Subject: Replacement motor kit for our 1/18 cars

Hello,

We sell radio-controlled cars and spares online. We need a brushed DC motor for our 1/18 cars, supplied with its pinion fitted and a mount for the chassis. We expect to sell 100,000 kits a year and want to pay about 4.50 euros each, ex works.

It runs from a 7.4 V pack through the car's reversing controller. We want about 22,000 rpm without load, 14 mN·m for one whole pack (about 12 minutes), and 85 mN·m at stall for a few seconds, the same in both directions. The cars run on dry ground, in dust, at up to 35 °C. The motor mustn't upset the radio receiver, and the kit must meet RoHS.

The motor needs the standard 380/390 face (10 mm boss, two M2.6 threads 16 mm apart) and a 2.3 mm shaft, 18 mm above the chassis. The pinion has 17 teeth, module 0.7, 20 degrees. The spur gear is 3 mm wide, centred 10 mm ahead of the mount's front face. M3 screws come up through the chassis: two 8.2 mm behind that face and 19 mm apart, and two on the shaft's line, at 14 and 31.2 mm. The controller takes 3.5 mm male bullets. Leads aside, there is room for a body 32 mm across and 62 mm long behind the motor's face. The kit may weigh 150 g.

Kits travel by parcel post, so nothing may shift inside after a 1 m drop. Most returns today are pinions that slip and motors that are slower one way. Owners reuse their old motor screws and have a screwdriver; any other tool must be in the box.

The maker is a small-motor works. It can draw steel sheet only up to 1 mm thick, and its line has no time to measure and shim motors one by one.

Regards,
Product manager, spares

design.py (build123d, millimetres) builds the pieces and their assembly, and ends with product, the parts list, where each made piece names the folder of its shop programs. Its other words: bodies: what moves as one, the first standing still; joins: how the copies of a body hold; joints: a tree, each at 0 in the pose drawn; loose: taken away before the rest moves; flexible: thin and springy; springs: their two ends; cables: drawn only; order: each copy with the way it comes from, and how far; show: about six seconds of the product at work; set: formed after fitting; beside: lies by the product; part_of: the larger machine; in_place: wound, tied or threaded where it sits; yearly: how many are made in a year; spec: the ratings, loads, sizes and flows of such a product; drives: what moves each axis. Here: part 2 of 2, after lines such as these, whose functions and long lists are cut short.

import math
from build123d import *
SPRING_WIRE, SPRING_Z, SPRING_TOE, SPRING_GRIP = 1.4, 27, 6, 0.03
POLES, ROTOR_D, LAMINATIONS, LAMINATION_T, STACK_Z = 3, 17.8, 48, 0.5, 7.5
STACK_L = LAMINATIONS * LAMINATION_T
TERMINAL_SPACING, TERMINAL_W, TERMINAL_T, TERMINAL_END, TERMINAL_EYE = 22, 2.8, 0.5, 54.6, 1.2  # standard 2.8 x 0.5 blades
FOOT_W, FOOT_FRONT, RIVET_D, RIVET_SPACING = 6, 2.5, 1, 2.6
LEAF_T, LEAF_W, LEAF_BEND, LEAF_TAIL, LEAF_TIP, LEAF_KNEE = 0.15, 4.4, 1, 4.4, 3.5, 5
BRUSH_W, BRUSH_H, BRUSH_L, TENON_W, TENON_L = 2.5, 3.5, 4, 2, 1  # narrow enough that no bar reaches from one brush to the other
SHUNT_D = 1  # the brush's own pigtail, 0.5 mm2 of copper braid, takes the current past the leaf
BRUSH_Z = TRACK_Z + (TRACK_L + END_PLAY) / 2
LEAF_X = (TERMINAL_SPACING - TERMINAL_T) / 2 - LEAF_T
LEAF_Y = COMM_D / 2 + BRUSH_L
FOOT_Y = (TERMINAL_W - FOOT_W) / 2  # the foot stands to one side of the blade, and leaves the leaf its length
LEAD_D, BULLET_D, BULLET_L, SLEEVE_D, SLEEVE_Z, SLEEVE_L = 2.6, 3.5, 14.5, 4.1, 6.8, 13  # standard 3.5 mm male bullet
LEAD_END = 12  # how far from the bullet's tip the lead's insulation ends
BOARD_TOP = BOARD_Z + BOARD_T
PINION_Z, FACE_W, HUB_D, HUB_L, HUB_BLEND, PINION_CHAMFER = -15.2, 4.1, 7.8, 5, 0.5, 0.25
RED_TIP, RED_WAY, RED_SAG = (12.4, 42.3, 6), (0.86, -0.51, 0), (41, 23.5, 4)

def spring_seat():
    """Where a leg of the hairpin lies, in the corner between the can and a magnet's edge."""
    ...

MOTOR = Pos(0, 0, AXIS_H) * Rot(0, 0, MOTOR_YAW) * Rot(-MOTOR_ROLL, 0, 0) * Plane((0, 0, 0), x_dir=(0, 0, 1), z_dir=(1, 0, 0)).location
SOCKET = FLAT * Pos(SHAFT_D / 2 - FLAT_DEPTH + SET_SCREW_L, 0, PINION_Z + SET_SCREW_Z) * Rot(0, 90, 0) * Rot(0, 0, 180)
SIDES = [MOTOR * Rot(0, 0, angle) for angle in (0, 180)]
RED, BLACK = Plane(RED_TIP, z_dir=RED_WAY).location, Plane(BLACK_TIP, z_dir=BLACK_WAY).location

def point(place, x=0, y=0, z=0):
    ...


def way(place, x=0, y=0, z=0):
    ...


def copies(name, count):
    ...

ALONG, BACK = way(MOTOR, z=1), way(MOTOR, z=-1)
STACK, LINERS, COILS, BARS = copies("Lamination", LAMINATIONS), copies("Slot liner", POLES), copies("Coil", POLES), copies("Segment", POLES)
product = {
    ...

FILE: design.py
    "joints": [
        {"name": "rotor", "type": "hinge", "on": "stator", "moves": "rotor", "at": point(MOTOR), "axis": ALONG},
        {"name": "key", "type": "slide", "on": "rotor", "moves": "key", "at": point(SOCKET), "axis": way(SOCKET, z=1), "range": [0, 4], "loose": True},
    ],
    "springs": [{"copy": "Magnet spring-1", "from": ["stator", point(MOTOR, *spring_seat(), SPRING_Z)], "to": ["stator", point(MOTOR, spring_seat()[0], -spring_seat()[1], SPRING_Z)]}],
    "drives": [{"joint": "rotor", "by": ["Magnet-1", STACK[LAMINATIONS // 2]], "rated": 0.014, "peak": 0.085, "speed": 132000}],
    # Supply: 7.4 V from the car's reversing controller, which also guards against stall. There is no brake, encoder or sensor.
    # 6 A rated. 31 A for a few seconds at stall: 0.06 ohm of winding, some 0.08 of brushes and leads, some 0.1 of pack and controller.
    # Duty: one pack, 12 minutes at the rating, which warms the rotor to about 120 C; enamel, liners, phenolic and glass-filled nylon bear that.
    # There is no fan: the three-lobed armature draws air in at the rear ports and throws it out of the side vents.
    # Red lead: Bullet-1 to the plus joint, Terminal-2, the pigtail and its brush, the commutator and the three coils in delta.
    # Black lead: the other brush and pigtail, Terminal-1 and the minus joint to Bullet-2. The diode and one capacitor lie across the two joints;
    # two more capacitors run from the joints to the case, through the earth wire. Each pigtail is spot-welded to its terminal's foot.
    "cables": [
        {"d": LEAD_D, "finish": "#e8343a plastic", "through": [
            ["stator", point(MOTOR, -TERMINAL_SPACING / 2, -2.5, BOARD_TOP + LEAD_D / 2), way(MOTOR, 0.3, -1)],
            ["stator", point(MOTOR, -7.5, -12, BOARD_TOP + LEAD_D / 2), way(MOTOR, 0.35, -1, -0.1)],
            ["stator", list(RED_SAG), [-0.7, 0.7, -0.1]],
            ["stator", point(RED, z=SLEEVE_Z + SLEEVE_L), way(RED, z=-1)], ["stator", point(RED, z=LEAD_END), way(RED, z=-1)]]},
        {"d": LEAD_D, "finish": "black rubber", "through": [
            ["stator", point(MOTOR, TERMINAL_SPACING / 2, -2.5, BOARD_TOP + LEAD_D / 2), way(MOTOR, 0, -1)],
            ["stator", point(MOTOR, 8.8, -10.9, BOARD_TOP + LEAD_D / 2), way(MOTOR, -0.55, -1, -0.1)],
            ["stator", point(MOTOR, 5.6, -15.8, 45), way(MOTOR, -0.15, -0.35, -1)],
            ["stator", point(BLACK, z=SLEEVE_Z + SLEEVE_L), way(BLACK, z=-1)], ["stator", point(BLACK, z=LEAD_END), way(BLACK, z=-1)]]},
        *[{"d": SHUNT_D, "finish": "copper", "through": [
            ["stator", point(side, BRUSH_W / 2, LEAF_Y - SHUNT_D, BRUSH_Z - SHUNT_D), way(side, 1)],
            ["stator", point(side, LEAF_X - 3, LEAF_KNEE, BRUSH_Z - FOOT_FRONT), way(side, 1, -0.8, -0.3)],
            ["stator", point(side, TERMINAL_SPACING / 2, FOOT_Y, BRUSH_Z - FOOT_FRONT - SHUNT_D / 2), way(side, 0, -1)]]} for side in SIDES],
    ],
    "order": [
        {"group": "stack", "steps": [{"put": [STACK[0]]}, *[{"put": [name], "from": ALONG, "travel": 2} for name in STACK[1:]]]},
        {"group": "commutator", "steps": [
            {"put": BARS},  # into the mould, with straight tangs
            {"put": ["Commutator sleeve-1"], "from": BACK, "travel": 11}]},  # moulded round them
        {"group": "armature", "steps": [
            {"put": ["Shaft-1"]},
            {"put": ["@stack"], "from": ALONG, "travel": 45},
            {"put": LINERS, "from": ALONG, "travel": STACK_L},
            {"put": ["End insulator-1"], "from": BACK, "travel": 36},
            {"put": ["End insulator-2"], "from": ALONG, "travel": 36},
            {"put": ["@commutator"], "from": ALONG, "travel": 20},  # to a depth gauge on the shaft's end, whatever the stack's length
            *[{"put": [name], "in_place": "wound"} for name in COILS],
            {"put": ["Oil barrier-1"], "from": ALONG, "travel": 9},
            {"put": ["Thrust washer-2"], "from": ALONG, "travel": 9},
            {"put": ["Thrust collar-1"], "from": BACK, "travel": 20},  # to the gauge
            {"put": ["Thrust washer-1"], "from": BACK, "travel": 18}]},
        *[{"group": f"brush arm {k + 1}", "steps": [
            {"put": [f"Terminal-{k + 1}"]},
            {"put": [f"Brush leaf-{k + 1}"], "from": way(side, x=-1), "travel": 4},
            {"put": [f"Rivet-{2 * k + 1}", f"Rivet-{2 * k + 2}"], "from": way(side, x=1), "travel": 4},
            {"put": [f"Brush-{k + 1}"], "from": way(side, y=-1), "travel": 2}]} for k, side in enumerate(SIDES)],
        {"group": "end cap", "steps": [
            {"put": ["End plate-1"]},
            {"put": ["Bush-2"], "from": BACK, "travel": 5},  # on the sizing pin
            {"put": ["Brush holder-1"], "from": BACK, "travel": 6},
            *[{"put": [f"@brush arm {k}"], "from": BACK, "travel": 24} for k in (1, 2)]]},
        {"put": ["Can-1"]},
        {"put": ["Bush-1"], "from": ALONG, "travel": 52},  # on the sizing pin
        {"put": copies("Magnet", 2), "from": ALONG, "travel": 45},
        {"put": ["Magnet spring-1"], "from": ALONG, "travel": 45},  # against the tangs, while the can is still open and bare
        {"put": ["Flux ring-1"], "from": BACK, "travel": 36},
        {"put": ["@armature"], "from": ALONG, "travel": 64},
        {"put": ["@end cap"], "from": ALONG, "travel": 22},
        {"put": ["Board-1"], "from": ALONG, "travel": 8},
        {"put": ["Earth wire-1"], "from": ALONG, "travel": 6},
        {"put": ["Minus solder joint-1", "Plus solder joint-1", "Earth solder joint-1"], "from": ALONG, "travel": 6},
        {"put": ["Diode-1", "Diode wire-1"], "from": way(MOTOR, y=-1), "travel": 14},
        {"put": copies("Bullet", 2), "from": [0, 0, 1], "travel": 30},  # the leads come with their bullets crimped on and sleeved
        {"put": ["Bullet sleeve-1"], "from": way(RED, z=1), "travel": 9},
        {"put": ["Bullet sleeve-2"], "from": way(BLACK, z=1), "travel": 9},
        {"put": ["Pinion-1"], "from": BACK, "travel": 11},
        {"put": ["Set screw-1"], "from": way(SOCKET, z=1), "travel": 5},
        {"put": ["Hex key-1"], "from": way(SOCKET, z=1), "travel": 4},
        {"put": ["Mount-1"], "from": [0, 0, 1], "travel": 35},
    ],
    "show": [{"move": {"key": 4}, "seconds": 1}, {"move": {"rotor": 1440}, "seconds": 3, "steady": True}, {"move": {"rotor": 0}, "seconds": 2.5, "steady": True}],
    "beside": ["Mount-1"],
    "part_of": "1/18 radio-controlled car",
    "spec": {"grams": 130, "volts": 7.4, "watts": 40,
             "loads": [{"joint": "rotor", "newton_metres": 0.085}, {"on": "Pinion-1", "newtons": 16, "way": [0, 0, -1], "at": point(MOTOR, z=PINION_Z + FACE_W / 2)}]},
}
